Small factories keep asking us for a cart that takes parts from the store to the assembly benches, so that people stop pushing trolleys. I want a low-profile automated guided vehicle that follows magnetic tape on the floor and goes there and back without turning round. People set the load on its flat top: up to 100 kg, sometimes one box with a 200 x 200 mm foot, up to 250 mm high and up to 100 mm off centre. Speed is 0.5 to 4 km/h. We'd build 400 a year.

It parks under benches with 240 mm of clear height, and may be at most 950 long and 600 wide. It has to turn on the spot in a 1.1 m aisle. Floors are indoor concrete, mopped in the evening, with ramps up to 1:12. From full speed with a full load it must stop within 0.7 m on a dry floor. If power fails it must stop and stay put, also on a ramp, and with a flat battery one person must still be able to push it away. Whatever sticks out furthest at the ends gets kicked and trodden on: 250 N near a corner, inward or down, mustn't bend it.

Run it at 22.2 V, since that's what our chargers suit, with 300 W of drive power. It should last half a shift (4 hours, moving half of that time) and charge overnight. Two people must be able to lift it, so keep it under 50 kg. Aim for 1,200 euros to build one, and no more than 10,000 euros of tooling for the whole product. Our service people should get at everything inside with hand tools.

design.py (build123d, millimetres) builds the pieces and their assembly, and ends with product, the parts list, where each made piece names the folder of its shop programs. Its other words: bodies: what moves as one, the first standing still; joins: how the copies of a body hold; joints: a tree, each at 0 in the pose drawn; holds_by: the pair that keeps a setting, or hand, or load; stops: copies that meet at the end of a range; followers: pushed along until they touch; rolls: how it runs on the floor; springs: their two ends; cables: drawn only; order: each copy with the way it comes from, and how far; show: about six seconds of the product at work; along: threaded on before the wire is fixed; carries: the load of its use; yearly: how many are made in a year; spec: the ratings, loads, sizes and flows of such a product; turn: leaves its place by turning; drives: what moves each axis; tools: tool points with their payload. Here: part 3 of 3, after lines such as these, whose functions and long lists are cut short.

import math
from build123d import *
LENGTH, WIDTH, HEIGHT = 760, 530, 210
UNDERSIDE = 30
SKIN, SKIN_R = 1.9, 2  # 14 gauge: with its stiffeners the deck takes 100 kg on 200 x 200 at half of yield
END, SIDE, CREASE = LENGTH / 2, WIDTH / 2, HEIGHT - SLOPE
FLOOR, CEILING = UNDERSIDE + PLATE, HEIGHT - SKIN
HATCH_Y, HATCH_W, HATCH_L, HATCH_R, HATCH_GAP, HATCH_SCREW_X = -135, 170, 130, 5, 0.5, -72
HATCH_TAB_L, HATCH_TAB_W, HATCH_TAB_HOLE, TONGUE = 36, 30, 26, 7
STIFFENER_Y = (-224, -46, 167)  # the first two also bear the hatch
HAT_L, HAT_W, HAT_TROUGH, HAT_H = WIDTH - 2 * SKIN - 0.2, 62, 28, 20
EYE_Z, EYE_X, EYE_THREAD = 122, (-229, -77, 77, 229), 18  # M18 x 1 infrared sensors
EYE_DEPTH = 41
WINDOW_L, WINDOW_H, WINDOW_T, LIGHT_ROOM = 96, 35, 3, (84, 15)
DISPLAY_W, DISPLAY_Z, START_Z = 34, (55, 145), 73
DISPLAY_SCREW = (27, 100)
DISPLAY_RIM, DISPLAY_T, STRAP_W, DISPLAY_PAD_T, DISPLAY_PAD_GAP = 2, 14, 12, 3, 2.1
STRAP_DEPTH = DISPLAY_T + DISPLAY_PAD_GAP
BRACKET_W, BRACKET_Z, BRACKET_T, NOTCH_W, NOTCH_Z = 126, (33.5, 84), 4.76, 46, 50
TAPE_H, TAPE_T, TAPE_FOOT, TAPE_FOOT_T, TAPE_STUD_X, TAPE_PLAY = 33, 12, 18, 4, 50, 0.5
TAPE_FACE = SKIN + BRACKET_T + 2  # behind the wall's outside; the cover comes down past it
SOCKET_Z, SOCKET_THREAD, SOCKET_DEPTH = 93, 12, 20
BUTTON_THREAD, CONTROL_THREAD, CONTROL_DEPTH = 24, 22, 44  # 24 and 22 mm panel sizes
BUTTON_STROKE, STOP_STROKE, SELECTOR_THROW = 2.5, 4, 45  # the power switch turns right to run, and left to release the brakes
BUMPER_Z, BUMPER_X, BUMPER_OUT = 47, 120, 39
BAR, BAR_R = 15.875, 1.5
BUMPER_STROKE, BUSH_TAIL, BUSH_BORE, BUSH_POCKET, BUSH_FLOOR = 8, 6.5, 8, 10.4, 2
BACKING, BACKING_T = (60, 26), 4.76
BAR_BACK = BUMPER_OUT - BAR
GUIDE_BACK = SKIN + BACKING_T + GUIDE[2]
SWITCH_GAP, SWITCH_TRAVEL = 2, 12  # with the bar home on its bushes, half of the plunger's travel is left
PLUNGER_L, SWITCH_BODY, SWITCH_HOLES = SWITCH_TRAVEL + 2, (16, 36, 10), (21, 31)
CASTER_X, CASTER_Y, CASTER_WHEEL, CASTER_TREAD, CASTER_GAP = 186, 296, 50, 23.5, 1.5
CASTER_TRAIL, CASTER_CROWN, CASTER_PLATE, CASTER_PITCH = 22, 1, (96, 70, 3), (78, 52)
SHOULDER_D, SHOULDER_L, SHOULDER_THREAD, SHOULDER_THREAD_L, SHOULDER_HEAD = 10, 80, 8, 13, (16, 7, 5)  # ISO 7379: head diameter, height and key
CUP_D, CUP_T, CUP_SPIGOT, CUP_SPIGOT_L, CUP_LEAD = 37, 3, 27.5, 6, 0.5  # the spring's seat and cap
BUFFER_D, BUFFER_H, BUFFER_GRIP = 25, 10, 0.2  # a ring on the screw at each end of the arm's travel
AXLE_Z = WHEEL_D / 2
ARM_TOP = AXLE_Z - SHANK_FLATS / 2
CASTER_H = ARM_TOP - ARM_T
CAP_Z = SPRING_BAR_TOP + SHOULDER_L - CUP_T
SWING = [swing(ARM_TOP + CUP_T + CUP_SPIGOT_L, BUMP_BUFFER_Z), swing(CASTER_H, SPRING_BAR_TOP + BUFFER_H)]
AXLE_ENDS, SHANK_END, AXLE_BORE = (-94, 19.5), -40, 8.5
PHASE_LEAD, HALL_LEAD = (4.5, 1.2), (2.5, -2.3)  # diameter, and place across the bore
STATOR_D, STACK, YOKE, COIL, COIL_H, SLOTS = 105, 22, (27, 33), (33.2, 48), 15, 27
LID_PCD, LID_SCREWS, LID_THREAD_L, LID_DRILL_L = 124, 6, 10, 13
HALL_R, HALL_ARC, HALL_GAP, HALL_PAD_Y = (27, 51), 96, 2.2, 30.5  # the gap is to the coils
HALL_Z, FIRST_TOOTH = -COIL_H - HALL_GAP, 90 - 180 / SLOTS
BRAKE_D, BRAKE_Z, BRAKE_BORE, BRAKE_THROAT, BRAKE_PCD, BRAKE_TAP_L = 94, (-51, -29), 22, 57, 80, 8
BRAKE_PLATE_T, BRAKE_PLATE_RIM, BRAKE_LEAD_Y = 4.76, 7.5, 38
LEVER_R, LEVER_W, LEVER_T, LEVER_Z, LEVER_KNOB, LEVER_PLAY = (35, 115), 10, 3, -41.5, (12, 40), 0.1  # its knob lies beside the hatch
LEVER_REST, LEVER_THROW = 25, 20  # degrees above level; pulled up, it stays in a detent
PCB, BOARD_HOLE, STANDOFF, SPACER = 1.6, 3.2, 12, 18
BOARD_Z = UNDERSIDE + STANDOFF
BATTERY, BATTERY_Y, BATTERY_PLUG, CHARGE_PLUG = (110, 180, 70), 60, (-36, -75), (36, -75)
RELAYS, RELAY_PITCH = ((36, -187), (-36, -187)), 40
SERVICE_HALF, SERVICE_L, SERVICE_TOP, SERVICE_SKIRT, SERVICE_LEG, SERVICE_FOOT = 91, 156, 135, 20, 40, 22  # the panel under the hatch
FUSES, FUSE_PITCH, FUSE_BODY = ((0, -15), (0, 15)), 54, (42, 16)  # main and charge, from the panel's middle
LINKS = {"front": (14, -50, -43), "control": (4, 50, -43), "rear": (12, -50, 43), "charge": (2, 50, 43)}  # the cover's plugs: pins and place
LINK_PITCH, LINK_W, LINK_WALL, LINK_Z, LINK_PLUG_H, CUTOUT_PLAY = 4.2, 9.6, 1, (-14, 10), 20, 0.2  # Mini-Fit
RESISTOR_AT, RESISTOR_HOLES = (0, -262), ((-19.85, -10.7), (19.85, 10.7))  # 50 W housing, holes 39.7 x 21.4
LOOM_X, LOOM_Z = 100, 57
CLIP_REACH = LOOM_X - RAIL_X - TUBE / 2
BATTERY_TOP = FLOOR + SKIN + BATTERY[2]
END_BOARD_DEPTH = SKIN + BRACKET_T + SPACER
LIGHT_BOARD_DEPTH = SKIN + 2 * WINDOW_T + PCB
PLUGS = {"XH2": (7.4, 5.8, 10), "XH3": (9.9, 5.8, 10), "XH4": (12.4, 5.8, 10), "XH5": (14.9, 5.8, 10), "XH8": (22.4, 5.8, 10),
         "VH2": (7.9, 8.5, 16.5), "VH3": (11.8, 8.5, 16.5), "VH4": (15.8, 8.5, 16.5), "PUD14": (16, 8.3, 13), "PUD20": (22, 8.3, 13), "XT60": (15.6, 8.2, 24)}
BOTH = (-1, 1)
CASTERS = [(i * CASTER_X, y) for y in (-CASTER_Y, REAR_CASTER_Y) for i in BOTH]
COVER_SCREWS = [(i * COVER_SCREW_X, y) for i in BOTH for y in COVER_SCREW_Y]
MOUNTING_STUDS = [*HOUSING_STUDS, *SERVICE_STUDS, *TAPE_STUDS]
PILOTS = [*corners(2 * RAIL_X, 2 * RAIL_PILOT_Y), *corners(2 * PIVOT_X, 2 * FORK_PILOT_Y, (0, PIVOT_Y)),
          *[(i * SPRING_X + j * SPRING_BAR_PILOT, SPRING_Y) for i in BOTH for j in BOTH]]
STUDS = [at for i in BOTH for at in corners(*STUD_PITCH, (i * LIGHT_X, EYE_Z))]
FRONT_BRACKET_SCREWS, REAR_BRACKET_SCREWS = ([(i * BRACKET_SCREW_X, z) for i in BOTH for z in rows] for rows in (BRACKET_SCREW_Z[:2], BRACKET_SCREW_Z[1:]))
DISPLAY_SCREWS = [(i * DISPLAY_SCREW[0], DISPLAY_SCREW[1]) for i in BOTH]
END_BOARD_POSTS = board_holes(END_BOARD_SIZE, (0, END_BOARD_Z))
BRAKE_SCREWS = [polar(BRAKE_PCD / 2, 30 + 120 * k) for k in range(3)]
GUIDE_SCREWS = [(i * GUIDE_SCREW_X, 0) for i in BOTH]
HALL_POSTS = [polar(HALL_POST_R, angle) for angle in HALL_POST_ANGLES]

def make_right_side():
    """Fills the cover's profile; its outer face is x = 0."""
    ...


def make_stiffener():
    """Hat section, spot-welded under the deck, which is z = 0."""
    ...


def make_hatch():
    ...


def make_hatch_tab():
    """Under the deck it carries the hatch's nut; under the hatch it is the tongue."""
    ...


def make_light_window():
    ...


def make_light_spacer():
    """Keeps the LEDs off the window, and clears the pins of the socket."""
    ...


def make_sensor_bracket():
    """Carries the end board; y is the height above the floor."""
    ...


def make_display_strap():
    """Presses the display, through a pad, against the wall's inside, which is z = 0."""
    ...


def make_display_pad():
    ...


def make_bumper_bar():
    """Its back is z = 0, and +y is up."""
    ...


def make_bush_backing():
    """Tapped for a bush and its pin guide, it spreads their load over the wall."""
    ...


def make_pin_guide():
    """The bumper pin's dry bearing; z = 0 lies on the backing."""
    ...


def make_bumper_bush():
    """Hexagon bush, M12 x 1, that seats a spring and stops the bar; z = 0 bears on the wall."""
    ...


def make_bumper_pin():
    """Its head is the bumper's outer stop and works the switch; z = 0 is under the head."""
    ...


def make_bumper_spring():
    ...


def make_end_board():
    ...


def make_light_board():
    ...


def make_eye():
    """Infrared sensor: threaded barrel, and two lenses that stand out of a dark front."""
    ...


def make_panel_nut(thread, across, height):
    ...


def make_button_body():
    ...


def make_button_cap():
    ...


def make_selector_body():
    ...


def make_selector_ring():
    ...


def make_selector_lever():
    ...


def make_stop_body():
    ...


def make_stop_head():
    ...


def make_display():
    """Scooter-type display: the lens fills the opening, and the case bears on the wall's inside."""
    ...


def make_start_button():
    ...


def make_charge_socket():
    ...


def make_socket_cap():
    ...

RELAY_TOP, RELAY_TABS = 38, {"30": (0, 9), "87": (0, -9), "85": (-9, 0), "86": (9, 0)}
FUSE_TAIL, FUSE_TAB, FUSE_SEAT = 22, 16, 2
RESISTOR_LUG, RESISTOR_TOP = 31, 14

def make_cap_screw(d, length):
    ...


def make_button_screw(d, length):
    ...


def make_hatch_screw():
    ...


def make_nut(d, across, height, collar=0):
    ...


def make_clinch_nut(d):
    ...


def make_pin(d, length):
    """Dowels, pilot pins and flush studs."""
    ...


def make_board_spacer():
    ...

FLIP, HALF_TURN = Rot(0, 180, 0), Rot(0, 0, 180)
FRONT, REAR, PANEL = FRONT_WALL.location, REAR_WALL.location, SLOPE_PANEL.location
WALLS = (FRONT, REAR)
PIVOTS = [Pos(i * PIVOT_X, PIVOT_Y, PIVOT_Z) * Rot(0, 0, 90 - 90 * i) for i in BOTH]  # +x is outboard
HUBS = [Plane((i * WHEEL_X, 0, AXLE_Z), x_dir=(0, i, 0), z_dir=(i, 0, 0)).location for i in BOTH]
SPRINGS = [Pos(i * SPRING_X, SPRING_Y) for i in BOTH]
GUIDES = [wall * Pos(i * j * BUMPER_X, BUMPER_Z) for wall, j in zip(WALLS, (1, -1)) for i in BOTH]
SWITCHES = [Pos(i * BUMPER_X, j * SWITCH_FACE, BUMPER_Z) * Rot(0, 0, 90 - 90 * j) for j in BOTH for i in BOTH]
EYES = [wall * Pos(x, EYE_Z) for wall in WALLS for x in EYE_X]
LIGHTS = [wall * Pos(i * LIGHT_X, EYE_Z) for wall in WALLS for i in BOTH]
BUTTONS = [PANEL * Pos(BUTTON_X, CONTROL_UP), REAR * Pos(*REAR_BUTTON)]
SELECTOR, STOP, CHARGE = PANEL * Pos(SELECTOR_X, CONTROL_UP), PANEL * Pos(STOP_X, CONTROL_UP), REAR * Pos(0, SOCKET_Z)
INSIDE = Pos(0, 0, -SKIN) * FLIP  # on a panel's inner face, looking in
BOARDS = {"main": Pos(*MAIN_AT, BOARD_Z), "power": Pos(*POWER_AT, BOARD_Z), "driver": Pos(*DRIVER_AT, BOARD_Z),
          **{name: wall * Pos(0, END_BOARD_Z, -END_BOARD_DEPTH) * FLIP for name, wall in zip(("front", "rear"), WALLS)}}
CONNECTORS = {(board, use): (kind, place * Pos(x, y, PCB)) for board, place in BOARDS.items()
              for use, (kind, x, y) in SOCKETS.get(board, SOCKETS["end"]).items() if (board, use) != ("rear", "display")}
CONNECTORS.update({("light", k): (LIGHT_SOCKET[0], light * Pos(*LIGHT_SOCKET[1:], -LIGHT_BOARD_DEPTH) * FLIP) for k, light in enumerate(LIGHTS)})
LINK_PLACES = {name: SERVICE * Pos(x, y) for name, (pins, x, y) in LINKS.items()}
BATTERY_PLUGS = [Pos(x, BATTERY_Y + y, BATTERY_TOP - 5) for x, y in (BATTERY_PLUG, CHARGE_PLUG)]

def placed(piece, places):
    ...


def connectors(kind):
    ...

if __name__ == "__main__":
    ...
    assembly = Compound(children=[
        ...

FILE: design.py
        Pos(SIDE, 0, 0) * make_right_side(),  # Right side-1
        *placed(make_clinch_nut(5), [Pos(x, y, FLOOR + SKIN) for x, y in COVER_SCREWS]),  # Cover nut
        *placed(make_button_screw(5, 8), [Pos(x, y, UNDERSIDE) * FLIP for x, y in COVER_SCREWS]),  # Cover screw
        *placed(make_stiffener(), [Pos(0, y, CEILING) for y in STIFFENER_Y]),  # Stiffener
        Pos(0, HATCH_Y, CEILING) * make_hatch(),  # Hatch-1
        *placed(make_hatch_tab(), [Pos(HATCH_SCREW_X - HATCH_TAB_HOLE, HATCH_Y, CEILING - SKIN), Pos(HATCH_W / 2 + TONGUE, HATCH_Y, CEILING - SKIN) * HALF_TURN]),  # Hatch tab
        Pos(HATCH_SCREW_X, HATCH_Y, CEILING - SKIN) * FLIP * make_clinch_nut(3),  # Hatch nut-1
        Pos(HATCH_SCREW_X, HATCH_Y, HEIGHT) * make_hatch_screw(),  # Hatch screw-1
        *placed(make_pin(3, 15), [wall * Pos(*at) * FLIP for wall in WALLS for at in STUDS]),  # Light stud
        *placed(make_light_window(), [light * Pos(0, 0, -SKIN - WINDOW_T) for light in LIGHTS]),  # Light window
        *placed(make_light_spacer(), [light * Pos(0, 0, -SKIN - 2 * WINDOW_T) for light in LIGHTS]),  # Light spacer
        *placed(make_light_board(), [light * Pos(0, 0, -LIGHT_BOARD_DEPTH) for light in LIGHTS]),  # Light board
        *placed(make_nut(3, 5.5, 2.4, 1.6), [wall * Pos(*at, -LIGHT_BOARD_DEPTH) * FLIP for wall in WALLS for at in STUDS]),  # Light nut
        *placed(make_eye(), EYES),  # Infrared sensor
        *placed(make_panel_nut(EYE_THREAD, 22, 5), [*EYES, *[eye * INSIDE for eye in EYES]]),  # Sensor nut
        *placed(make_button_body(), BUTTONS),  # Direction button
        *placed(make_button_cap(), BUTTONS),  # Button cap
        *placed(make_panel_nut(BUTTON_THREAD, 30, 6), [button * INSIDE for button in BUTTONS]),  # Button nut
        SELECTOR * make_selector_body(),  # Power switch-1
        SELECTOR * make_selector_ring(),  # Power switch ring-1
        SELECTOR * make_selector_lever(),  # Power switch lever-1
        STOP * make_stop_body(),  # Emergency stop-1
        STOP * make_stop_head(),  # Emergency stop head-1
        *placed(make_panel_nut(CONTROL_THREAD, 27, 5), [SELECTOR * INSIDE, STOP * INSIDE]),  # Control nut
        FRONT * make_display(),  # Display-1

        FRONT * Pos(0, START_Z) * make_start_button(),  # Start button-1
        FRONT * Pos(0, DISPLAY_SCREW[1], -SKIN) * make_display_strap(),  # Display strap-1
        FRONT * Pos(0, DISPLAY_SCREW[1], -SKIN - STRAP_DEPTH) * make_display_pad(),  # Display pad-1
        *placed(make_clinch_nut(3), [FRONT * Pos(*at, -SKIN) * INSIDE for at in DISPLAY_SCREWS]),  # Display nut
        CHARGE * make_charge_socket(),  # Charge socket-1
        CHARGE * INSIDE * make_nut(12, 18, 6),  # Thin nut-1
        CHARGE * make_socket_cap(),  # Socket cap-1
        *placed(make_sensor_bracket(), [wall * Pos(0, 0, -SKIN - BRACKET_T) for wall in WALLS]),  # Sensor bracket
        *placed(make_button_screw(3, 6), [*[FRONT * Pos(*at) for at in FRONT_BRACKET_SCREWS + DISPLAY_SCREWS], *[REAR * Pos(*at) for at in REAR_BRACKET_SCREWS]]),  # Wall screw
        *placed(make_board_spacer(), [wall * Pos(*at, -SKIN - BRACKET_T) * FLIP for wall in WALLS for at in END_BOARD_POSTS]),  # Board spacer
        *placed(make_end_board(), [BOARDS["front"], BOARDS["rear"]]),  # End board
        *placed(make_button_screw(3, 6), [wall * Pos(*at, -END_BOARD_DEPTH - PCB) * FLIP for wall in WALLS for at in END_BOARD_POSTS]),  # End board screw
        *placed(make_bumper_bush(), GUIDES),  # Bumper bush
        *placed(make_bush_backing(), [guide * INSIDE for guide in GUIDES]),  # Bush backing
        *placed(make_pin_guide(), [guide * INSIDE * Pos(0, 0, BACKING_T) for guide in GUIDES]),  # Pin guide
        *placed(make_cap_screw(4, 25), [guide * Pos(x, y, -GUIDE_BACK) * FLIP for guide in GUIDES for x, y in GUIDE_SCREWS]),  # Guide screw
        *placed(make_bumper_spring(), [guide * Pos(0, 0, BUSH_FLOOR) for guide in GUIDES]),  # Bumper spring
        *placed(make_bumper_pin(), [guide * Pos(0, 0, -GUIDE_BACK) for guide in GUIDES]),  # Bumper pin
        *placed(make_bumper_bar(), [wall * Pos(0, BUMPER_Z, BAR_BACK) for wall in WALLS]),  # Bumper bar
        *connectors("XH2"),  # XH2 connector
        *connectors("XH3"),  # XH3 connector
        *connectors("XH4"),  # XH4 connector
        *connectors("XH5"),  # XH5 connector
        *connectors("XH8"),  # XH8 connector
        *connectors("VH2"),  # VH2 connector
        *connectors("VH3"),  # VH3 connector
        *connectors("VH4"),  # VH4 connector
        *connectors("PUD14"),  # PUD14 connector
        *connectors("PUD20"),  # PUD20 connector
        *connectors("XT60"),  # XT60 connector
    ])


# ---- Product

def copies(name, count, first=1):
    return [f"{name}-{k}" for k in range(first, first + count)]


def spot(place, x=0, y=0, z=0):
    return [round(v, 3) for v in (place * Pos(x, y, z)).position]


def outward(place, sign=1):
    return [round(sign * v, 4) for v in place.z_axis.direction]


def made(folder, material, finish):
    return {"folder": folder, "material": material, "finish": finish}


def bought(name, finish, material, grams, *threads):
    return {"bought": name, "finish": finish, "material": material, "grams": grams, **({"threads": list(threads)} if threads else {})}


def thread(male, d, pitch, start, end, at=(0, 0)):
    return {"male": male, "d": d, "pitch": pitch, "from": [*at, start], "to": [*at, end]}


def put(names, way=None, travel=40):
    return {"put": [names] if isinstance(names, str) else names, **({"from": list(way), "travel": travel} if way else {})}


def group(name, *steps):
    return {"group": name, "steps": list(steps)}


def cable(d, colour, *route, arm=None, on_arm=0):
    """A cable along straight runs, bent at 3.2 diameters; its first on_arm corners ride on that swing arm."""
    route, radius = [Vector(*p) for p in route], 3.2 * d
    ways = [(b - a).normalized() for a, b in zip(route, route[1:])]
    marks = [(0, route[0], ways[0])]
    for k in range(1, len(route) - 1):
        cut = radius * math.tan(math.radians(ways[k - 1].get_angle(ways[k])) / 2)
        marks += [(k, route[k] - ways[k - 1] * cut, ways[k - 1]), (k, route[k] + ways[k] * cut, ways[k])]
    marks.append((len(route), route[-1], ways[-1]))
    return {"d": d, "finish": f"{colour} rubber", "through": [[arm if k < on_arm else "frame", [round(v, 2) for v in p], [round(v, 3) for v in w]] for k, p, w in marks]}


def plug(board, use, rise, shift=0):
    """From a connector's top straight out by rise."""
    kind, place = CONNECTORS[board, use]
    return [spot(place, shift, 0, PLUGS[kind][2]), spot(place, shift, 0, PLUGS[kind][2] + rise)]


def into(board, use, rise, shift=0):
    return plug(board, use, rise, shift)[::-1]


def upright(x, y, z, rise):
    return [(x, y, z), (x, y, z + rise)]


def relay_tab(k, tab, rise, shift=0):
    return upright(RELAYS[k][0] + RELAY_TABS[tab][0] + shift, RELAYS[k][1] + RELAY_TABS[tab][1], FLOOR + RELAY_TOP, rise)


def fuse_tab(k, side, drop, shift=0):
    return upright(FUSES[k][0] + side * FUSE_TAB, HATCH_Y + FUSES[k][1] + shift, SERVICE_TOP - FUSE_TAIL, -drop)


def link_tail(name, drop, shift=0):
    """From a socket's underside straight down."""
    return upright(*spot(LINK_PLACES[name], 0, shift, LINK_Z[0]), -drop)


def overhead(name, start_y, shift=0):
    """From start_y through the clips under the stiffeners, and down into a plug on the service panel."""
    x, y, z = spot(LINK_PLACES[name], shift, 0, LINK_PLUG_H)
    level = CEILING - HAT_H - CLIP_REACH
    return [(x, start_y, level), (x, y, level), (x, y, z)]


def battery_lead(k, side, z):
    """From a battery plug over the battery's front edge, and down to z. Side 1 is the XT60's plus, at its flat end; -1 its minus, at the chamfered end."""
    x, y, top = spot(BATTERY_PLUGS[k], side * 3.6, 0, 18)
    return [(x, y, top), (x, y, top + 16), (x, y - 30, top + 16), (x, y - 30, z)]


def resistor_lug(side, rise):
    return upright(RESISTOR_AT[0] + side * RESISTOR_LUG, RESISTOR_AT[1], BOARD_Z + RESISTOR_TOP, rise)


def behind(place, depth, more):
    return [spot(place, z=-depth), spot(place, z=-depth - more)]


def switch_tail(k, more):
    return [spot(SWITCHES[k], y=-SWITCH_BODY[1]), spot(SWITCHES[k], y=-SWITCH_BODY[1] - more)]


def motor_cables(k, side):
    """Phase and Hall leads, side by side through the hollow axle, and the brake's lead, each with a free arch that follows the swing arm."""
    hub, i, arm = HUBS[k], BOTH[k], f"{side} arm"
    mouth, hall_face, over = AXLE_ENDS[0] + 4, HALL_Z + 1.4, AXLE_Z + BRAKE_LEAD_Y
    phases, hall, brake = plug("driver", f"{side} phases", 22), plug("driver", f"{side} hall", 24), plug("power", f"{side} brake", 30 + 3 * i)
    (thick, a), (thin, b) = PHASE_LEAD, HALL_LEAD
    lane = LOOM_X + 14 + 4 * i
    across = [(-LOOM_X, 0, over + 6), (-BATTERY[0] / 2, 0, BATTERY_TOP + 8), (BATTERY[0] / 2, 0, BATTERY_TOP + 8), (lane, -10, over + 6)] if i < 0 else [(lane, 0, over), (lane, -45, over + 14)]
    return [cable(thick, "black", spot(hub, a * i, YOKE[0], -7), spot(hub, a * i, 0, -7), spot(hub, a * i, 0, mouth), (i * (LOOM_X - 5), a, AXLE_Z), (i * (LOOM_X - 5), -35, AXLE_Z + 22),
                  (i * (LOOM_X - 5), phases[1][1], phases[1][2]), *phases[::-1], arm=arm, on_arm=4),
            cable(thin, "grey", spot(hub, b * i, HALL_PAD_Y, hall_face), spot(hub, b * i, 24, hall_face), spot(hub, b * i, 15, -12), spot(hub, b * i, 0, -12),
                  spot(hub, b * i, 0, mouth), (i * (LOOM_X + 2), b, AXLE_Z), (i * (LOOM_X + 2), -40, AXLE_Z + 20), (i * (LOOM_X + 2), -88, 74), *hall[::-1], arm=arm, on_arm=6),
            cable(4, "blue", spot(hub, 0, BRAKE_LEAD_Y, BRAKE_Z[0]), *across, (lane, brake[1][1] - 8 * i, brake[1][2] + 8), *brake[::-1], arm=arm, on_arm=1 + k)]


def panel_cables(k, end):
    """From the parts on an end wall to its board."""
    return [*[cable(3.5, "black", *behind(EYES[4 * k + n], EYE_DEPTH, more), *into(end, f"eye {n + 1}", more + 5)) for n, more in enumerate((24, 14, 14, 24))],
            *[cable(3, "white", *plug("light", 2 * k + n, 40), *into(end, f"light {n + 1}", 24)) for n in (0, 1)],
            *[cable(1.8, colour, *behind(BUTTONS[k] * Pos(4 * i, 0), CONTROL_DEPTH, 30), *into(end, "button", 42, -1.25 * i)) for i, colour in zip(BOTH, ("black", "green"))]]


def tape_tail(k):
    return behind(WALLS[k] * Pos(0, FLOOR + TAPE_FOOT_T + 4), TAPE_FACE + TAPE_T, 36)


GREY, ZINC, BLACK = "#63676a paint", "zinc steel", "black plastic"
MILD, SHEET, NYLON = "mild steel S235", "steel DC01", "nylon PA66"
CASTER = "twin-wheel swivel plate caster 50 mm, polyurethane, 125 kg"
MOTOR = "frameless outer-rotor brushless motor 24 V 150 W, 27 slots, 30 poles, 1 N m/A"
BRAKE = "slim spring-applied electromagnetic brake 12 V 16 W, 10 N m, with latching hand release lever and its normally closed 3 A switch"
LIMIT = f"plunger limit switch, normally closed, 30 V 3 A, {SWITCH_TRAVEL} mm travel"
BUTTON = "push button 45 mm, 24 mm panel, 30 V 3 A"
POWER_SWITCH = "three-position selector switch, spring return from the left, 22 mm panel, 30 V 5 A"
EMERGENCY = "latching emergency stop button, 22 mm panel, normally closed, 30 V 5 A"
DISPLAY = "scooter LED display with start button 5 V 0.3 W"
X, Y, Z, NX, NY, NZ = (1, 0, 0), (0, 1, 0), (0, 0, 1), (-1, 0, 0), (0, -1, 0), (0, 0, -1)
SIDES, ENDS = ("left", "right"), ("front", "rear")
QUARTERS = [f"{end} {side}" for end in ENDS for side in SIDES]
CONNECTOR_COPIES = {key: f"{kind} connector-{[k for k, v in CONNECTORS.items() if v[0] == kind].index(key) + 1}" for key, (kind, place) in CONNECTORS.items()}
BASE_PINS = [*copies("Pilot pin", len(PILOTS)), *copies("Strap stud", 2), *copies("Relay stud", 4), *copies("Mounting stud", len(MOUNTING_STUDS))]
LINK_SOCKETS, LINK_PLUGS = ([f"{name.capitalize()} lead {half}-1" for name in LINKS] for half in ("socket", "plug"))
BOARD_COPIES = {"main": "Main board-1", "power": "Power board-1", "driver": "Driver board-1", "front": "End board-1", "rear": "End board-2"}


def fitted_board(board):
    """A board with its connectors, built aside."""
    return group(f"{board} board", put(BOARD_COPIES[board]), put([name for key, name in CONNECTOR_COPIES.items() if key[0] == board], outward(BOARDS[board]), 20))


def wheel_steps(k):
    """One hub motor with its brake, the swing arm that carries it, its spring and its housing."""
    n, side, out, inward = k + 1, SIDES[k], outward(HUBS[k]), outward(HUBS[k], -1)
    inner, outer = ([f"Bearing inner ring-{m}", f"Bearing outer ring-{m}"] for m in (2 * n - 1, 2 * n))
    return [
        group(f"{side} shell", put(f"Hub shell-{n}"), put(outer, inward, 60), put(f"Magnet ring-{n}", inward, 60)),
        group(f"{side} hub cover", put(f"Hub cover-{n}"), put(f"Shaft seal-{n}", out), put(inner, out), put(f"Hub O-ring-{n}", out, 20)),
        group(f"{side} hall board", put(f"Hall board-{n}"), put(copies("Hall sensor", 3, 3 * k + 1), out, 10)),
        group(f"{side} brake", put([f"Brake-{n}", f"Brake disc-{n}", f"Brake lever-{n}"]), put(f"Brake plate-{n}", inward, 20), put(copies("Brake screw", 3, 3 * k + 1), inward, 15)),
        group(f"{side} motor", put(f"Axle-{n}"), put(f"Lead grommet-{n}", Z, 15), put([f"Stator-{n}", f"Stator winding-{n}"], out, 50),
              put(f"@{side} hall board", inward, 30), put(copies("Hall screw", 2, 2 * k + 1), inward, 10),
              put(f"@{side} shell", out, 70), put(f"@{side} hub cover", inward, 90), put(copies("Hub screw", LID_SCREWS, LID_SCREWS * k + 1), inward, 20), put(f"Tyre-{n}", out, 60),
              put(f"@{side} brake", inward, 80), put(f"Cable sleeve-{n}", inward, 15)),
        group(f"{side} arm", put(f"Swing arm-{n}"), put(f"Pivot boss-{n}", NZ), put(f"Pivot bush-{2 * n - 1}", inward, 20), put(f"Pivot bush-{2 * n}", out, 20),
              put([*copies("Dowel", 2, 2 * k + 1), f"Spring seat-{n}"], Z, 25), put(f"@{side} motor", out, 60), put(f"Axle block-{n}", Z),
              put(copies("Anchor screw", 2, 2 * k + 1), inward, 45), put(copies("Clamp screw", 4, 4 * k + 1), Z, 50)),
        put(f"Buffer-{2 * n}", Z), put(f"@{side} arm", Z, 200), put(f"Pivot pin-{n}", out, 80), {"put": [f"Pivot nut-{n}"], "path": [[13.5 * v for v in inward], [0, 0, 40]]},
        group(f"{side} spring screw", put(f"Spring screw-{n}"), put(f"Spring cap-{n}", NZ, 100), put(f"Buffer-{2 * n - 1}", NZ, 80)),
        put(f"Suspension spring-{n}", Z), put(f"@{side} spring screw", Z, 100),
        put(f"Wheel housing-{n}", Z, 160), put(copies("Mounting nut", 2, 2 * k + 1), Z, 15)]


def wall_steps(k):
    """What goes on both end walls alike, for one of them."""
    n, end, out, inward = k + 1, ENDS[k], outward(WALLS[k]), outward(WALLS[k], -1)
    two, four = 2 * k + 1, 4 * k + 1
    return [
        put(copies("Light window", 2, two), inward, 20), put(copies("Light spacer", 2, two), inward, 20),
        *[step for m in (two, two + 1) for step in (group(f"light {m}", put(f"Light board-{m}"), put(CONNECTOR_COPIES["light", m - 1], inward, 20)), put(f"@light {m}", inward, 20))],
        put(copies("Light nut", 8, 8 * k + 1), inward, 10),
        put(copies("Infrared sensor", 4, four), out, 50), put(copies("Sensor nut", 4, four), out, 15), put(copies("Sensor nut", 4, four + 8), inward, 45),
        put([f"Direction button-{n}", f"Button cap-{n}"], outward(BUTTONS[k]), 55), put(f"Button nut-{n}", outward(BUTTONS[k], -1), 46),
        put(f"Sensor bracket-{n}", inward), put(copies("Wall screw", 4, 6 * k + 1), out, 15),
        put(copies("Board spacer", 4, four), inward, 50), fitted_board(end), put(f"@{end} board", inward), put(copies("End board screw", 4, four), inward, 15),
        put(copies("Bumper bush", 2, two), out, 20), put(copies("Pin guide", 2, two), inward, 20), put(copies("Guide screw", 4, four), inward, 30),
        put(copies("Bumper spring", 2, two), out, 25), put(f"Bumper bar-{n}", out, 20), put(copies("Bumper pin", 2, two), inward, 70)]


product = {
    "name": "Low-profile tape-guided AGV",
    "yearly": 400,
    "pieces": {
        "Base plate": made("base_plate", MILD, GREY),
        "Rail": made("rail", MILD, GREY),
        "Cross member": made("cross_member", MILD, GREY),
        "Spring bar": made("spring_bar", MILD, GREY),
        "Post": made("post", MILD, GREY),
        "Caster seat": made("caster_seat", MILD, GREY),
        "Pivot bracket": made("pivot_bracket", MILD, GREY),
        "Side glide": made("side_glide", MILD, GREY),
        "Battery tray": made("battery_tray", SHEET, GREY),
        "Battery strap": made("battery_strap", SHEET, ZINC),
        "Battery pad": made("battery_pad", "foam", "black foam"),
        "Heat block": made("heat_block", "aluminium 6061-T6", "aluminium"),
        "Swing arm": made("swing_arm", MILD, ZINC),
        "Pivot boss": made("pivot_boss", MILD, ZINC),
        "Pivot pin": made("pivot_pin", "steel C45", ZINC),
        "Spring seat": made("spring_seat", "aluminium 6061-T6", "aluminium"),
        "Spring cap": made("spring_cap", "aluminium 6061-T6", "aluminium"),
        "Suspension spring": made("suspension_spring", "spring steel", "blackened steel"),
        "Axle block": made("axle_block", "aluminium 6061-T6", "aluminium"),
        "Brake plate": made("brake_plate", MILD, ZINC),
        "Wheel housing": made("wheel_housing", "aluminium 5052-H32", "aluminium"),
        "Service panel": made("service_panel", "aluminium 5052-H32", "aluminium"),
        "Axle": made("axle", "steel C45", "blackened steel"),
        "Hub shell": made("hub_shell", "aluminium A356", "aluminium"),
        "Hub cover": made("hub_cover", "aluminium A356", "aluminium"),
        "Cover": made("cover", SHEET, GREY),
        "Left side": made("left_side", SHEET, GREY),
        "Right side": made("right_side", SHEET, GREY),
        "Stiffener": made("stiffener", SHEET, GREY),
        "Hatch": made("hatch", SHEET, GREY),
        "Hatch tab": made("hatch_tab", SHEET, GREY),
        "Light window": made("light_window", "acrylic", "white plastic"),
        "Light spacer": made("light_spacer", "acrylic", "white plastic"),
        "Sensor bracket": made("sensor_bracket", "aluminium 6061-T6", "aluminium"),
        "Display strap": made("display_strap", SHEET, ZINC),
        "Display pad": made("display_pad", "foam", "black foam"),
        "Bumper bar": made("bumper_bar", "aluminium 6061-T6", GREY),
        "Bush backing": made("bush_backing", MILD, GREY),
        "Pin guide": made("pin_guide", "acetal (POM)", "white plastic"),
        "Bumper bush": made("bumper_bush", "brass C360", "nickel"),
        "Bumper pin": made("bumper_pin", "alloy steel 42CrMo4", "nickel"),
        "Bumper spring": made("bumper_spring", "spring steel", "blackened steel"),
        **{f"{name.capitalize()} board": made(f"{name}_board", "FR4", "green plastic") for name in ("main", "power", "driver", "end", "light", "hall")},
        "Caster plate": bought(CASTER, ZINC, "steel", 190),
        "Caster fork": bought(CASTER, "blackened steel", "steel", 170),
        "Caster wheel": bought(CASTER, "#d2701e plastic", "polyurethane", 55),
        "Stator": bought(MOTOR, "steel", "electrical steel", 560, *[thread(False, 2, 0.4, HALL_Z, HALL_Z + 5, at) for at in HALL_POSTS]),
        "Stator winding": bought(MOTOR, "copper", "copper", 330),
        "Magnet ring": bought(MOTOR, "nickel", "steel", 340),
        "Hall sensor": bought("bipolar Hall latch SS41F, TO-92S, 5 V", BLACK, "epoxy", 0.1),
        "Brake": bought(BRAKE, ZINC, "steel", 650, *[thread(False, 4, 0.7, BRAKE_Z[0], BRAKE_Z[0] + BRAKE_TAP_L, at) for at in BRAKE_SCREWS]),
        "Brake disc": bought(BRAKE, "#4a4038 plastic", "phenolic", 40),
        "Brake lever": bought(BRAKE, "red plastic", "steel", 30),
        "Spring screw": bought(f"shoulder screw ISO 7379 {SHOULDER_D} x {SHOULDER_L}, M8, 12.9", "blackened steel", "steel", 64, thread(True, SHOULDER_THREAD, 1.25, 0, -SHOULDER_THREAD_L)),
        "Buffer": bought(f"polyurethane rubber buffer ring {BUFFER_D} x {SHOULDER_D} x {BUFFER_H}, 90 Shore A", "#b08a2c rubber", "polyurethane rubber", 5),
        "Tyre": bought("solid rubber tyre 165 x 46 for a 132 rim", "black rubber", "rubber", 400),
        "Shaft seal": bought("radial shaft seal 17 x 30 x 5 NBR", "black rubber", "rubber NBR", 4),
        "Lead grommet": bought("oval silicone grommet 14 x 8", "black rubber", "silicone", 0.3),
        "Cable sleeve": bought("rubber strain-relief sleeve for an 8.5 mm bore", "black rubber", "rubber", 0.8),
        "Pivot bush": bought("flanged bronze plain bush 12 x 14 x 13", "bronze", "bronze", 6),
        "Battery": bought("hard-case lithium polymer battery pack 6S 22.2 V 18.4 Ah 30 A with protection board and thermistor", "#2a5fb4 plastic", "ABS", 2500),
        "Battery plug": bought("XT60 plug 30 A", "yellow plastic", NYLON, 4),
        "Relay": bought("normally open relay 24 V 40 A, coil 1.8 W", BLACK, "PBT", 38),
        "Fuse holder": bought("panel ATO blade fuse holder 32 V 30 A", BLACK, NYLON, 22),
        "Fuse": bought("ATO blade fuse 32 V 25 A", "#e8e0c8 plastic", NYLON, 2),
        "Charge fuse": bought("ATO blade fuse 32 V 7.5 A", "#7a4a22 plastic", NYLON, 2),
        "Precharge resistor": bought("aluminium-clad resistor 22 ohm 50 W", "brass", "aluminium", 28),
        **{f"{name.capitalize()} lead {half}": bought(f"Mini-Fit {pins}-pin {kind} 9 A", "white plastic", NYLON, 1 + pins * grams)
           for name, (pins, x, y) in LINKS.items() for half, kind, grams in (("socket", "panel connector", 0.5), ("plug", "latching plug", 0.25))},
        "Thermal pad": bought("soft thermal gap pad 2 mm, 3 W/mK", "#8fa6c0 rubber", "silicone", 10),
        "Bumper switch": bought(LIMIT, BLACK, "PBT", 9),
        "Switch plunger": bought(LIMIT, "red plastic", "acetal", 1),
        "Infrared sensor": bought("diffuse infrared sensor M18 5 V 0.1 W, 0.8 m", "#3c2030 plastic", "ABS", 18, thread(True, EYE_THREAD, 1, 9, -34)),
        "Sensor nut": bought("plastic panel nut M18 x 1", BLACK, NYLON, 1, thread(False, EYE_THREAD, 1, 0, 5)),
        "Direction button": bought(BUTTON, BLACK, "PC", 18, thread(True, BUTTON_THREAD, 1.5, 0, -20)),
        "Button cap": bought(BUTTON, "#12d23c plastic", "PC", 4),
        "Button nut": bought("plastic panel nut M24 x 1.5", BLACK, NYLON, 2, thread(False, BUTTON_THREAD, 1.5, 0, 6)),
        "Power switch": bought(POWER_SWITCH, BLACK, NYLON, 28, thread(True, CONTROL_THREAD, 1, 0, -20)),
        "Power switch ring": bought(POWER_SWITCH, "aluminium", "aluminium", 4),
        "Power switch lever": bought(POWER_SWITCH, "chrome", "ABS", 4),
        "Emergency stop": bought(EMERGENCY, "chrome", "brass", 38, thread(True, CONTROL_THREAD, 1, 0, -20)),
        "Emergency stop head": bought(EMERGENCY, "#c8202c paint", "aluminium", 14),
        "Control nut": bought("plastic panel nut M22 x 1", BLACK, NYLON, 2, thread(False, CONTROL_THREAD, 1, 0, 5)),
        "Display": bought(DISPLAY, "#08080a plastic", "PC", 35),
        "Start button": bought(DISPLAY, "chrome", "ABS", 0.1),
        "Tape sensor": bought("magnetic tape guide sensor, 8 points, 12 V 0.6 W, 3.3 V serial", "#7a3414 plastic", "epoxy", 75),
        "Charge socket": bought("DC socket 5.5 x 2.5, M12 panel, 30 V 10 A", BLACK, "brass", 9, thread(True, SOCKET_THREAD, 1, 0, -14)),
        "Socket cap": bought("rubber dust cap for a DC socket", "black rubber", "rubber", 1),
        "Post cap": bought("ribbed insert for 3/4 in square tube", BLACK, "LDPE", 2),
        "Cable clip": bought("self-adhesive cable clip", BLACK, NYLON, 2),
        "Board spacer": bought("hexagon spacer M3 x 18, male and female", "brass", "brass", 3, thread(True, 3, 0.5, 0, -4), thread(False, 3, 0.5, SPACER, SPACER - 7)),
        **{f"{kind} connector": bought(f"{name}, header with plug", "yellow plastic" if kind == "XT60" else "white plastic", NYLON, grams) for kind, name, grams in (
            ("XH2", "JST XH connector 2-pin 3 A", 0.5), ("XH3", "JST XH connector 3-pin 3 A", 0.7), ("XH4", "JST XH connector 4-pin 3 A", 0.9), ("XH5", "JST XH connector 5-pin 3 A", 1),
            ("XH8", "JST XH connector 8-pin 3 A", 1.6), ("VH2", "JST VH connector 2-pin 10 A", 1.5), ("VH3", "JST VH connector 3-pin 10 A", 2), ("VH4", "JST VH connector 4-pin 10 A", 2.6),
            ("PUD14", "JST PUD connector 14-pin 3 A", 2.7), ("PUD20", "JST PUD connector 20-pin 3 A", 3.5), ("XT60", "XT60 connector 30 A", 7))},
        "Pilot pin": {"bought": "STUD M5x8"},
        "Bearing inner ring": {"bought": "BEARING 6203"},
        "Bearing outer ring": {"bought": "BEARING 6203"},
        "Hub O-ring": {"bought": "ORING 113x1.5"},
        "Hub screw": {"bought": "ISO4762 M4x12"},
        "Seat nut": {"bought": "CLINCH M6"},
        "Cover nut": {"bought": "CLINCH M5"},
        "Hatch nut": {"bought": "CLINCH M3"},
        "Display nut": {"bought": "CLINCH M3"},
        "Standoff": {"bought": "STANDOFF M3x12"},
        "Light stud": {"bought": "STUD M3x15", "finish": GREY},
        "Light nut": {"bought": "ISO10511 M3"},
        "Caster screw": {"bought": "ISO7380 M6x12"},
        "Hall screw": {"bought": "ISO4762 M2x5"},
        "Brake screw": {"bought": "ISO4762 M4x10"},
        "Anchor screw": {"bought": "ISO4762 M4x40"},
        "Guide screw": {"bought": "ISO4762 M4x25"},
        "Pivot nut": {"bought": "ISO7040 M8"},
        "Thin nut": {"bought": "ISO4035 M12x1"},
        "Dowel": {"bought": "ISO2338 4x12"},
        "Clamp screw": {"bought": "ISO4762 M6x35"},
        "Strap stud": {"bought": "STUD M5x15"},
        "Strap nut": {"bought": "ISO7040 M5"},
        "Cover screw": {"bought": "ISO7380 M5x8"},
        **{f"{use} stud": {"bought": "STUD M4x12"} for use in ("Relay", "Fuse", "Mounting")},
        **{f"{use} nut": {"bought": "ISO10511 M4"} for use in ("Relay", "Fuse", "Mounting")},
        "Heat block screw": {"bought": "ISO7380 M4x10"},
        "Resistor screw": {"bought": "ISO4762 M3x8"},
        "Switch screw": {"bought": "ISO4762 M3x16"},
        "Board screw": {"bought": "ISO7380 M3x6"},
        "End board screw": {"bought": "ISO7380 M3x6"},
        "Wall screw": {"bought": "ISO7380 M3x6", "finish": "stainless steel"},
        "Hatch screw": {"bought": "ISO10642 M3x6"},
    },
    "bodies": {
        "frame": ["Base plate-1"],
        **{f"{side} arm": [*[f"{name}-{k + 1}" for name in ("Swing arm", "Pivot boss", "Axle block", "Axle", "Lead grommet", "Cable sleeve", "Stator", "Stator winding", "Hall board", "Brake", "Brake plate", "Spring seat")],
                           *[c for name in ("Pivot bush", "Dowel", "Anchor screw", "Hall screw", "Bearing inner ring") for c in copies(name, 2, 2 * k + 1)],
                           *[c for name in ("Hall sensor", "Brake screw") for c in copies(name, 3, 3 * k + 1)], *copies("Clamp screw", 4, 4 * k + 1)] for k, side in enumerate(SIDES)},
        **{f"{side} brake lever": [f"Brake lever-{k + 1}"] for k, side in enumerate(SIDES)},
        **{f"{side} wheel": [*[f"{name}-{k + 1}" for name in ("Hub shell", "Hub cover", "Magnet ring", "Tyre", "Shaft seal", "Hub O-ring", "Brake disc")],
                             *copies("Bearing outer ring", 2, 2 * k + 1), *copies("Hub screw", LID_SCREWS, LID_SCREWS * k + 1)] for k, side in enumerate(SIDES)},
        **{f"{quarter} fork": [f"Caster fork-{k + 1}"] for k, quarter in enumerate(QUARTERS)},
        **{f"caster wheel {k}": [f"Caster wheel-{k}"] for k in range(1, 9)},
        **{f"{end} bumper": [f"Bumper bar-{k + 1}", *copies("Bumper pin", 2, 2 * k + 1)] for k, end in enumerate(ENDS)},
        **{f"{quarter} plunger": [f"Switch plunger-{k + 1}"] for k, quarter in enumerate(QUARTERS)},
        **{f"{end} button": [f"Button cap-{k + 1}"] for k, end in enumerate(ENDS)},
        "power switch": ["Power switch lever-1"],
        "emergency stop": ["Emergency stop head-1"],
    },
    "joins": [
        # MIG stitch welds on the chassis and the swing arms; a jig holds the posts and side glides, and each boss square to its arm's dowel holes
        *[[name, "Base plate-1", "weld"] for name in (*copies("Rail", 2), *copies("Cross member", 4), *copies("Spring bar", 2), *copies("Caster seat", 4), *copies("Side glide", 4), *copies("Pivot bracket", 2), "Battery tray-1")],
        *[[member, rail, "weld"] for member in copies("Cross member", 2) for rail in copies("Rail", 2)],
        *[[f"Cross member-{n + 2}", f"{name}-{n}", "weld"] for name in ("Rail", "Pivot bracket") for n in (1, 2)],
        *[[f"Spring bar-{n}", f"Rail-{n}", "weld"] for n in (1, 2)],
        *[[post, f"Rail-{k % 2 + 1}", "weld"] for k, post in enumerate(copies("Post", 6))],
        *[[f"Pivot boss-{n}", f"Swing arm-{n}", "weld"] for n in (1, 2)],
        # TIG seams, ground flush, round the sides; spot welds under the deck, and stitches round the backings
        *[[name, "Cover-1", "weld"] for name in ("Left side-1", "Right side-1", *copies("Stiffener", 3), "Hatch tab-1", *copies("Bush backing", 4))],
        *[[hat, side, "weld"] for hat in copies("Stiffener", 3) for side in ("Left side-1", "Right side-1")],
        ["Hatch tab-2", "Hatch-1", "weld"],
        *[[f"Stiffener-{k // 2 + 1}", cap, "rests"] for k, cap in enumerate(copies("Post cap", 6))],  # the cover's screws draw the stiffeners down on the posts
        *[[name, "Base plate-1", "press"] for name in copies("Standoff", 22)],
        *[[name, f"Caster seat-{k // 4 + 1}", "press"] for k, name in enumerate(copies("Seat nut", 16))],
        *[[name, ("Left side-1", "Right side-1")[k // 4], "press"] for k, name in enumerate(copies("Cover nut", 8))],
        *[[name, "Cover-1", "press"] for name in copies("Light stud", 16)],
        ["Hatch nut-1", "Hatch tab-1", "press"], *[[name, "Display strap-1", "press"] for name in copies("Display nut", 2)],
        *[[name, "Base plate-1", "press"] for name in BASE_PINS], *[[name, "Service panel-1", "press"] for name in copies("Fuse stud", 4)],
        *[[name, "Service panel-1", "snap"] for name in LINK_SOCKETS],
        *[[f"Post cap-{n}", f"Post-{n}", "press"] for n in range(1, 7)],  # held by ribs that are larger than the bore; drawn smooth
        *[[f"{name}-{k + 1}", f"{seat}-{k // 2 + 1}", "press"] for name, seat in (("Pivot bush", "Pivot boss"), ("Dowel", "Swing arm")) for k in range(4)],
        *[[name, f"Spring screw-{k // 2 + 1}", "press"] for k, name in enumerate(copies("Buffer", 4))],
        *[join for n in (1, 2) for join in (
            [f"Bearing outer ring-{2 * n - 1}", f"Hub cover-{n}", "press"], [f"Bearing outer ring-{2 * n}", f"Hub shell-{n}", "press"], [f"Shaft seal-{n}", f"Hub cover-{n}", "press"],
            [f"Stator-{n}", f"Axle-{n}", "press"], [f"Magnet ring-{n}", f"Hub shell-{n}", "glue"], [f"Tyre-{n}", f"Hub shell-{n}", "glue"],
            [f"Lead grommet-{n}", f"Axle-{n}", "press"], [f"Cable sleeve-{n}", f"Axle-{n}", "press"])],
        *[[name, f"{seat}-{k // 3 + 1}", how] for k, name in enumerate(copies("Hall sensor", 6)) for seat, how in (("Hall board", "solder"), ("Stator", "glue"))],
        # Plugs and fuses are held by their spring contacts, and pull out by hand
        *[[name, "Battery-1", "press"] for name in copies("Battery plug", 2)], ["Fuse-1", "Fuse holder-1", "press"], ["Charge fuse-1", "Fuse holder-2", "press"],
        *[[name, socket, "press"] for name, socket in zip(LINK_PLUGS, LINK_SOCKETS)],
        ["Socket cap-1", "Charge socket-1", "press"],  # it pulls out for charging, and hangs on its strap
        ["Power switch ring-1", "Power switch-1", "press"],  # the ring comes fixed on its switch
        # Self-adhesive pads and clips; a clip opens to take its cables, and is drawn shut
        *[[name, "Battery strap-1", "glue"] for name in copies("Battery pad", 2)], ["Display pad-1", "Display strap-1", "glue"], ["Thermal pad-1", "Heat block-1", "glue"],
        *[[f"Cable clip-{n}", f"Post-{n + 2}", "glue"] for n in range(1, 5)], *[[name, f"Stiffener-{k // 2 + 1}", "glue"] for k, name in enumerate(copies("Cable clip", 6, 5))],
        # Only a connector's header is soldered, and its plug pulls out; the two are drawn as one
        *[[name, BOARD_COPIES.get(board) or f"Light board-{use + 1}", "solder"] for (board, use), name in CONNECTOR_COPIES.items()],
    ],
    "joints": [
        *[{"name": f"{side} suspension", "type": "hinge", "on": "frame", "moves": f"{side} arm", "at": spot(pivot), "axis": X, "range": SWING} for side, pivot in zip(SIDES, PIVOTS)],
        *[{"name": f"{side} wheel", "type": "hinge", "on": f"{side} arm", "moves": f"{side} wheel", "at": spot(hub), "axis": X} for side, hub in zip(SIDES, HUBS)],
        *[{"name": f"{side} brake release", "type": "hinge", "on": f"{side} arm", "moves": f"{side} brake lever", "at": spot(HUBS[k], z=LEVER_Z), "axis": NX, "range": [0, LEVER_THROW],
           "holds_by": [f"Brake lever-{k + 1}", f"Brake-{k + 1}"]} for k, side in enumerate(SIDES)],
        *[{"name": f"{quarter} swivel", "type": "hinge", "on": "frame", "moves": f"{quarter} fork", "at": [x, y, CASTER_H - 10], "axis": Z} for quarter, (x, y) in zip(QUARTERS, CASTERS)],
        *[{"name": f"caster wheel {2 * k + m + 1}", "type": "hinge", "on": f"{QUARTERS[k]} fork", "moves": f"caster wheel {2 * k + m + 1}",
           "at": [x + i * (CASTER_TREAD + CASTER_GAP) / 2, y - CASTER_TRAIL, CASTER_WHEEL / 2], "axis": X} for k, (x, y) in enumerate(CASTERS) for m, i in enumerate(BOTH)],
        *[{"name": f"{end} bumper", "type": "slide", "on": "frame", "moves": f"{end} bumper", "at": spot(wall, 0, BUMPER_Z), "axis": outward(wall, -1), "range": [0, BUMPER_STROKE]}
          for end, wall in zip(ENDS, WALLS)],
        *[{"name": f"{quarter} switch", "type": "slide", "on": "frame", "moves": f"{quarter} plunger", "at": spot(SWITCHES[k]), "axis": outward(GUIDES[k], -1),
           "range": [0, BUMPER_STROKE - SWITCH_GAP]} for k, quarter in enumerate(QUARTERS)],
        *[{"name": f"{end} button", "type": "slide", "on": "frame", "moves": f"{end} button", "at": spot(button), "axis": outward(button, -1), "range": [0, BUTTON_STROKE]}
          for end, button in zip(ENDS, BUTTONS)],
        {"name": "power switch", "type": "hinge", "on": "frame", "moves": "power switch", "at": spot(SELECTOR), "axis": outward(SELECTOR, -1), "range": [-SELECTOR_THROW, SELECTOR_THROW],
         "holds_by": ["Power switch lever-1", "Power switch-1"]},
        {"name": "emergency stop", "type": "slide", "on": "frame", "moves": "emergency stop", "at": spot(STOP), "axis": outward(STOP, -1), "range": [0, STOP_STROKE],
         "holds_by": ["Emergency stop head-1", "Emergency stop-1"]},
    ],
    "stops": [
        *[stop for k, side in enumerate(SIDES) for stop in (
            {"joint": f"{side} suspension", "at": SWING[0], "between": [f"Spring seat-{k + 1}", f"Buffer-{2 * k + 1}"]},
            {"joint": f"{side} suspension", "at": SWING[1], "between": [f"Swing arm-{k + 1}", f"Buffer-{2 * k + 2}"]})],
        *[{"joint": f"{end} bumper", "at": at, "between": [f"{moving}-{m}", f"{fixed}-{2 * k + 1}"]} for k, end in enumerate(ENDS)
          for at, moving, m, fixed in ((0, "Bumper pin", 2 * k + 1, "Pin guide"), (BUMPER_STROKE, "Bumper bar", k + 1, "Bumper bush"))],
    ],
    "followers": [{"joint": f"{quarter} switch", "between": [f"Switch plunger-{k + 1}", f"Bumper pin-{k + 1}"], "toward": -1} for k, quarter in enumerate(QUARTERS)],

    "springs": [
        *[{"copy": f"Bumper spring-{k + 1}", "from": ["frame", spot(guide, z=BUSH_FLOOR)], "to": [f"{ENDS[k // 2]} bumper", spot(guide, z=BAR_BACK)]} for k, guide in enumerate(GUIDES)],
        *[{"copy": f"Suspension spring-{k + 1}", "from": ["frame", spot(spring, z=CAP_Z)], "to": [f"{SIDES[k]} arm", spot(spring, z=ARM_TOP + CUP_T)]} for k, spring in enumerate(SPRINGS)],
    ],
    # Gearless: 1 N m an ampere gives 4.5 N m at 4.5 A and 9 N m at 9 A; 774 degrees a second is 4 km/h
    # The brakes bite 0.04 s after their current stops. With 100 kg aboard, wherever it stands, they stop the cart from 4 km/h in 0.45 m and hold it on 16%
    #   on a dry floor, of friction 0.8; at 0.6 the tyres limit it to 0.55 m and 12% when the rear leads. It takes ramps of 1:12 at up to 2 km/h, between marks beside the tape
    "drives": [{"joint": f"{side} wheel", "by": [f"Stator-{k + 1}", f"Magnet ring-{k + 1}"], "rated": 4.5, "peak": 9, "speed": 774, "brake": True} for k, side in enumerate(SIDES)],
    "rolls": {"along": Y, "wheels": [["left wheel", "Tyre-1"], ["right wheel", "Tyre-2"], *[[f"caster wheel {k}", f"Caster wheel-{k}"] for k in range(1, 9)]]},
    # 100 kg stands anywhere on the flat deck; for travel its centre lies within 200 of the middle lengthwise and 150 sideways, and at most 150 above the deck
    "tools": [{"on": "Cover-1", "at": [0, 0, HEIGHT], "payload_kg": 100}],
    "carries": [{"on": ["Cover-1"], "newtons": 1000}],
    # Rails
    #   22.2 V, 18 A peak: battery > 25 A fuse > first relay > second relay > driver board, on 4 mm2; minus runs unswitched from battery to driver
    #     22 ohm lie across the second relay: the driver's capacitors fill at 1.1 A, and the controller closes that relay 0.3 s later
    #   22.2 V, 3 A: fuse > 1.5 mm2 > power board (5 A fuse) > power switch > converter, and > emergency stop > both brake levers' switches > four bumper switches > latch
    #     the latch feeds both relay coils and the brakes' converter; the power switch, held left, feeds that converter alone, so the cart can be pushed
    #   12 V, 2.7 A: the brakes' own converter on the power board > both brakes
    #   12 V, 1.5 A: power board's converter > main board > tape sensors, and trunks > lights
    #   5 V, 0.5 A and 3.3 V, 0.1 A: main board's regulators > infrared sensors and display; controller and radio
    #   12 V, 0.03 A and 5 V, 0.03 A: driver board's regulators > gate drivers and current trips; Hall boards and shunt amplifiers
    #   25.2 V, 5 A: charge socket > service panel > 7.5 A fuse > the battery's protected charge port, on 1 mm2
    # Loads and inputs
    #   each motor: three MOSFET half bridges on the driver board, 3 x 1 mm2 through the axle; its Hall board: a 5-core lead beside it, on to the main board by the driver's trunk
    #   each brake, 1.33 A, and its lever's switch: a 4-core lead to the power board, where a MOSFET opens under the coil and a TVS ends its current in 15 ms
    #   infrared sensors, lights, green buttons, display: own leads to the end boards, then one trunk from each end, by the service panel, to the main board
    #   tape sensors: a 4-core lead each to the main board
    #   power switch, 3 cores, and emergency stop, 2: they share a pin of the control plug, and 4 cores go on to the power board; bumper switches: 2-core leads to it
    #   any of these, a brake lever or a battery under 15 V drops the latch: both relays open and both brakes lose their current, until a green button is pressed anew
    #   while a bumper is pressed, that press bridges the bumper switches for 2 s at most, and the controller creeps away from the end that is pressed
    #   with no power at all, the brakes' levers are pulled up through the hatch
    #   before each start the controller watches the driver's voltage rise, and so finds a relay that has stuck
    "cables": [
        cable(4.5, "red", *battery_lead(0, 1, 93), *fuse_tab(0, -1, 20)[::-1]),
        cable(4.5, "black", *battery_lead(0, -1, 88), (-30, -100, 84), *into("driver", "supply", 16, -3.6)),
        cable(4.5, "red", *fuse_tab(0, 1, 20, -3), *relay_tab(0, "30", 22)[::-1]),
        cable(4.5, "red", *relay_tab(0, "87", 16, -1.2), *relay_tab(1, "87", 16)[::-1]),
        cable(4.5, "red", *relay_tab(1, "30", 17, 1.2), *into("driver", "supply", 20, 3.6)),
        cable(2, "orange", *relay_tab(0, "87", 14, 2.3), *resistor_lug(1, 24)[::-1]),
        cable(2, "orange", *relay_tab(1, "30", 24, -2.3), *resistor_lug(-1, 34)[::-1]),
        cable(3, "red", *fuse_tab(0, 1, 12, 3), *into("power", "feed", 36, -2)),
        cable(3, "black", *plug("driver", "return", 18, 2), (LOOM_X + 10, -162, 76), *into("power", "feed", 14, 2)),
        *[cable(2, colour, *relay_tab(k, tab, 34 - 3 * n), (LOOM_X - 30, -206, FLOOR + RELAY_TOP + 34 - 3 * n), *into("power", "coils", 51 - 3 * n, 2.5 * (1.5 - n)))
          for n, (k, tab, colour) in enumerate(((1, "85", "yellow"), (1, "86", "blue"), (0, "85", "yellow"), (0, "86", "black")))],
        *[cable(2.5, colour, *behind(CHARGE * Pos(2 * i, 0), SOCKET_DEPTH, 60), *overhead("charge", 260, -1.3 * i)) for i, colour in zip(BOTH, ("black", "red"))],
        cable(2.5, "red", *link_tail("charge", 18, -2.1), *fuse_tab(1, 1, 10)[::-1]),
        cable(2.5, "red", *battery_lead(1, 1, 98), *fuse_tab(1, -1, 15)[::-1]),
        cable(2.5, "black", *battery_lead(1, -1, 104), *link_tail("charge", 17, 2.1)[::-1]),
        cable(4, "black", *behind(SELECTOR, CONTROL_DEPTH, 30), *overhead("control", -272, -2.2)),
        cable(4, "yellow", *behind(STOP, CONTROL_DEPTH, 30), *overhead("control", -258, 2.2)),
        cable(5, "yellow", *link_tail("control", 17), *into("power", "controls", 44)),
        cable(3, "black", *switch_tail(0, 14), (-LOOM_X + 5, -282, 72), (LOOM_X - 5, -282, 72), (LOOM_X + 20, -250, 88), *into("power", "front left", 32)),
        cable(3, "black", *switch_tail(1, 30), (BUMPER_X + 6, -262, 98), *into("power", "front right", 42)),
        cable(3, "black", *switch_tail(2, 20), (-LOOM_X, 262, 66), (LOOM_X - 3, 262, 66), (LOOM_X - 3, 220, LOOM_Z), (LOOM_X - 3, -95, LOOM_Z), (LOOM_X + 6, -125, 72), *into("power", "rear left", 20)),
        cable(3, "black", *switch_tail(3, 30), (LOOM_X + 3, 225, LOOM_Z), (LOOM_X + 3, -75, LOOM_Z), (LOOM_X + 16, -110, 74), *into("power", "rear right", 22)),
        cable(5, "red", *plug("power", "main", 52), (LOOM_X, -248, 108), (-LOOM_X, -248, 108), *into("main", "supply", 54)),
        cable(6, "grey", *plug("main", "driver", 24), *into("driver", "main", 24)),
        cable(6, "grey", *plug("front", "trunk", 42), *overhead("front", -285)),
        cable(6, "grey", *link_tail("front", 22), *into("main", "front", 38)),
        cable(6, "grey", *plug("rear", "trunk", 55), *overhead("rear", 260)),
        cable(6, "grey", *link_tail("rear", 22), (-SERVICE_HALF, HATCH_Y + LINKS["rear"][2], 99), *into("main", "rear", 40)),  # turns at the service panel's edge, inboard of the brake lever's sweep
        cable(4, "grey", *tape_tail(0), (-50, -305, 72), (-LOOM_X - 10, -262, 88), *into("main", "front tape", 30)),
        cable(4, "grey", *tape_tail(1), (-50, 300, LOOM_Z), (-LOOM_X, 280, LOOM_Z), (-LOOM_X, -85, LOOM_Z), (-LOOM_X - 20, -118, 74), *into("main", "rear tape", 22)),
        cable(3, "black", *behind(FRONT * Pos(0, DISPLAY_Z[1] - 15), SKIN + DISPLAY_T, 36), *into("front", "display", 16)),
        *[lead for k, side in enumerate(SIDES) for lead in motor_cables(k, side)],
        *[lead for k, end in enumerate(ENDS) for lead in panel_cables(k, end)],
    ],
    # Medium threadlocker goes on the bumper pins and bushes, and on the hub, Hall, brake, anchor, clamp, spring and caster screws; clamp screws take 4 N m, pivot nuts and spring screws 10
    # With its arm hanging on the lower buffer, a spring screw takes two turns before the spring bears
    # The cover's leads hang in its clips, and are plugged through the hatch once it is down; with these four plugs and eight screws out, it lifts off
    "order": [
        put("Base plate-1"), put([*copies("Standoff", 22), *BASE_PINS], NZ, 20), put(copies("Rail", 2), Z), put([*copies("Pivot bracket", 2), *copies("Spring bar", 2), "Battery tray-1"], Z),
        put(copies("Cross member", 4), Z), put(copies("Post", 6), Z), put(copies("Side glide", 4), NZ),
        *[step for k, quarter in enumerate(QUARTERS) for step in (
            group(f"{quarter} seat", put(f"Caster seat-{k + 1}"), put(copies("Seat nut", 4, 4 * k + 1), Z, 10)), put(f"@{quarter} seat", Z))],
        put(copies("Post cap", 6), Z, 20), put(copies("Cable clip", 4), Z, 160),
        *wheel_steps(0), *wheel_steps(1),
        *[put([f"Caster plate-{n}", f"Caster fork-{n}", *copies("Caster wheel", 2, 2 * n - 1)], NZ, 80) for n in range(1, 5)], put(copies("Caster screw", 16), NZ, 20),
        *[put([f"Bumper switch-{n}", f"Switch plunger-{n}"], Z) for n in range(1, 5)], put(copies("Switch screw", 8), Z, 25),
        put(["Heat block-1", *copies("Relay", 2), "Precharge resistor-1", *copies("Tape sensor", 2)], Z), put(copies("Heat block screw", 2), NZ, 20),
        put([*copies("Relay nut", 4), *copies("Resistor screw", 2), *copies("Mounting nut", 4, 7)], Z), put("Thermal pad-1", Z),
        *[step for board in ("main", "power", "driver") for step in (fitted_board(board), put(f"@{board} board", Z))], put(copies("Board screw", 12), Z, 20),
        put("Battery-1", Z, 160), group("strap", put("Battery strap-1"), put(copies("Battery pad", 2), NZ, 90)), put("@strap", Z, 160), put(copies("Strap nut", 2), Z, 20),
        group("service panel", put("Service panel-1"), put(copies("Fuse stud", 4), NZ, 15), put([*copies("Fuse holder", 2), *LINK_SOCKETS], Z, 30), put(copies("Fuse nut", 4), Z, 15)),
        put("@service panel", Z, 160), put(copies("Mounting nut", 2, 5), Z, 15), put(copies("Battery plug", 2), Z, 20),
        group("left side", put("Left side-1"), put(copies("Cover nut", 4), Z, 10)), group("right side", put("Right side-1"), put(copies("Cover nut", 4, 5), Z, 10)),
        group("hatch tab", put("Hatch tab-1"), put("Hatch nut-1", NZ, 10)),
        group("display strap", put("Display strap-1"), put(copies("Display nut", 2), Y, 20), put("Display pad-1", NY, 20)),
        group("cover", put("Cover-1"), put(copies("Light stud", 8), NY, 20), put(copies("Light stud", 8, 9), Y, 20), put(copies("Stiffener", 3), NZ), put("@hatch tab", NZ),
              put(copies("Bush backing", 2), Y), put(copies("Bush backing", 2, 3), NY), put("@left side", NX), put("@right side", X),
              put(["Display-1", "Start button-1"], Y), put("@display strap", Y), put(copies("Wall screw", 2, 5), NY, 15),
              put("Charge socket-1", Y, 30), put("Thin nut-1", NY, 25), put("Socket cap-1", Y, 15), *wall_steps(0), *wall_steps(1),
              put(["Power switch-1", "Power switch ring-1", "Power switch lever-1"], outward(PANEL), 55), put(["Emergency stop-1", "Emergency stop head-1"], outward(PANEL), 55),
              put(copies("Control nut", 2), outward(PANEL, -1), 44), put(copies("Cable clip", 6, 5), NZ, 20)),
        put("@cover", Z, 220), put(copies("Cover screw", 8), NZ, 20), put([*LINK_PLUGS, "Fuse-1", "Charge fuse-1"], Z, 90),
        group("hatch", put("Hatch-1"), put("Hatch tab-2", NZ)),
        {"put": ["@hatch"], "turn": {"at": [HATCH_W / 2 - HATCH_GAP, HATCH_Y, CEILING], "axis": Y, "angle": 12}, "path": [[-14, 0, 3], [0, 0, 40]]},
        put("Hatch screw-1", Z, 15),
    ],
    "show": [
        {"move": {"power switch": SELECTOR_THROW}, "seconds": 0.4}, {"light": True, "seconds": 0.2},
        {"move": {"front button": BUTTON_STROKE}, "seconds": 0.2}, {"move": {"front button": 0}, "seconds": 0.2},
        {"move": {"roll": 700}, "seconds": 2},
        {"move": {"rear bumper": BUMPER_STROKE}, "seconds": 0.3},
        {"move": {"rear button": BUTTON_STROKE}, "seconds": 0.2},
        {"move": {"rear button": 0, "rear bumper": 0, "roll": 700 - BUMPER_STROKE}, "seconds": 0.3},
        {"move": {"roll": 600, **{f"{quarter} swivel": 180 for quarter in QUARTERS}}, "seconds": 0.7},
        {"move": {"roll": 0}, "seconds": 2},
        {"move": {"emergency stop": STOP_STROKE}, "seconds": 0.3},
    ],
    "spec": {"size": [LENGTH + 2 * BUMPER_OUT, WIDTH, HEIGHT], "grams": 44400, "volts": 22.2, "watts": 300,
             "loads": [{"on": "Bumper bar-1", "newtons": 250, "way": way, "at": spot(FRONT, SIDE - 10, BUMPER_Z, BUMPER_OUT - BAR / 2)} for way in (Y, NZ)]},
}
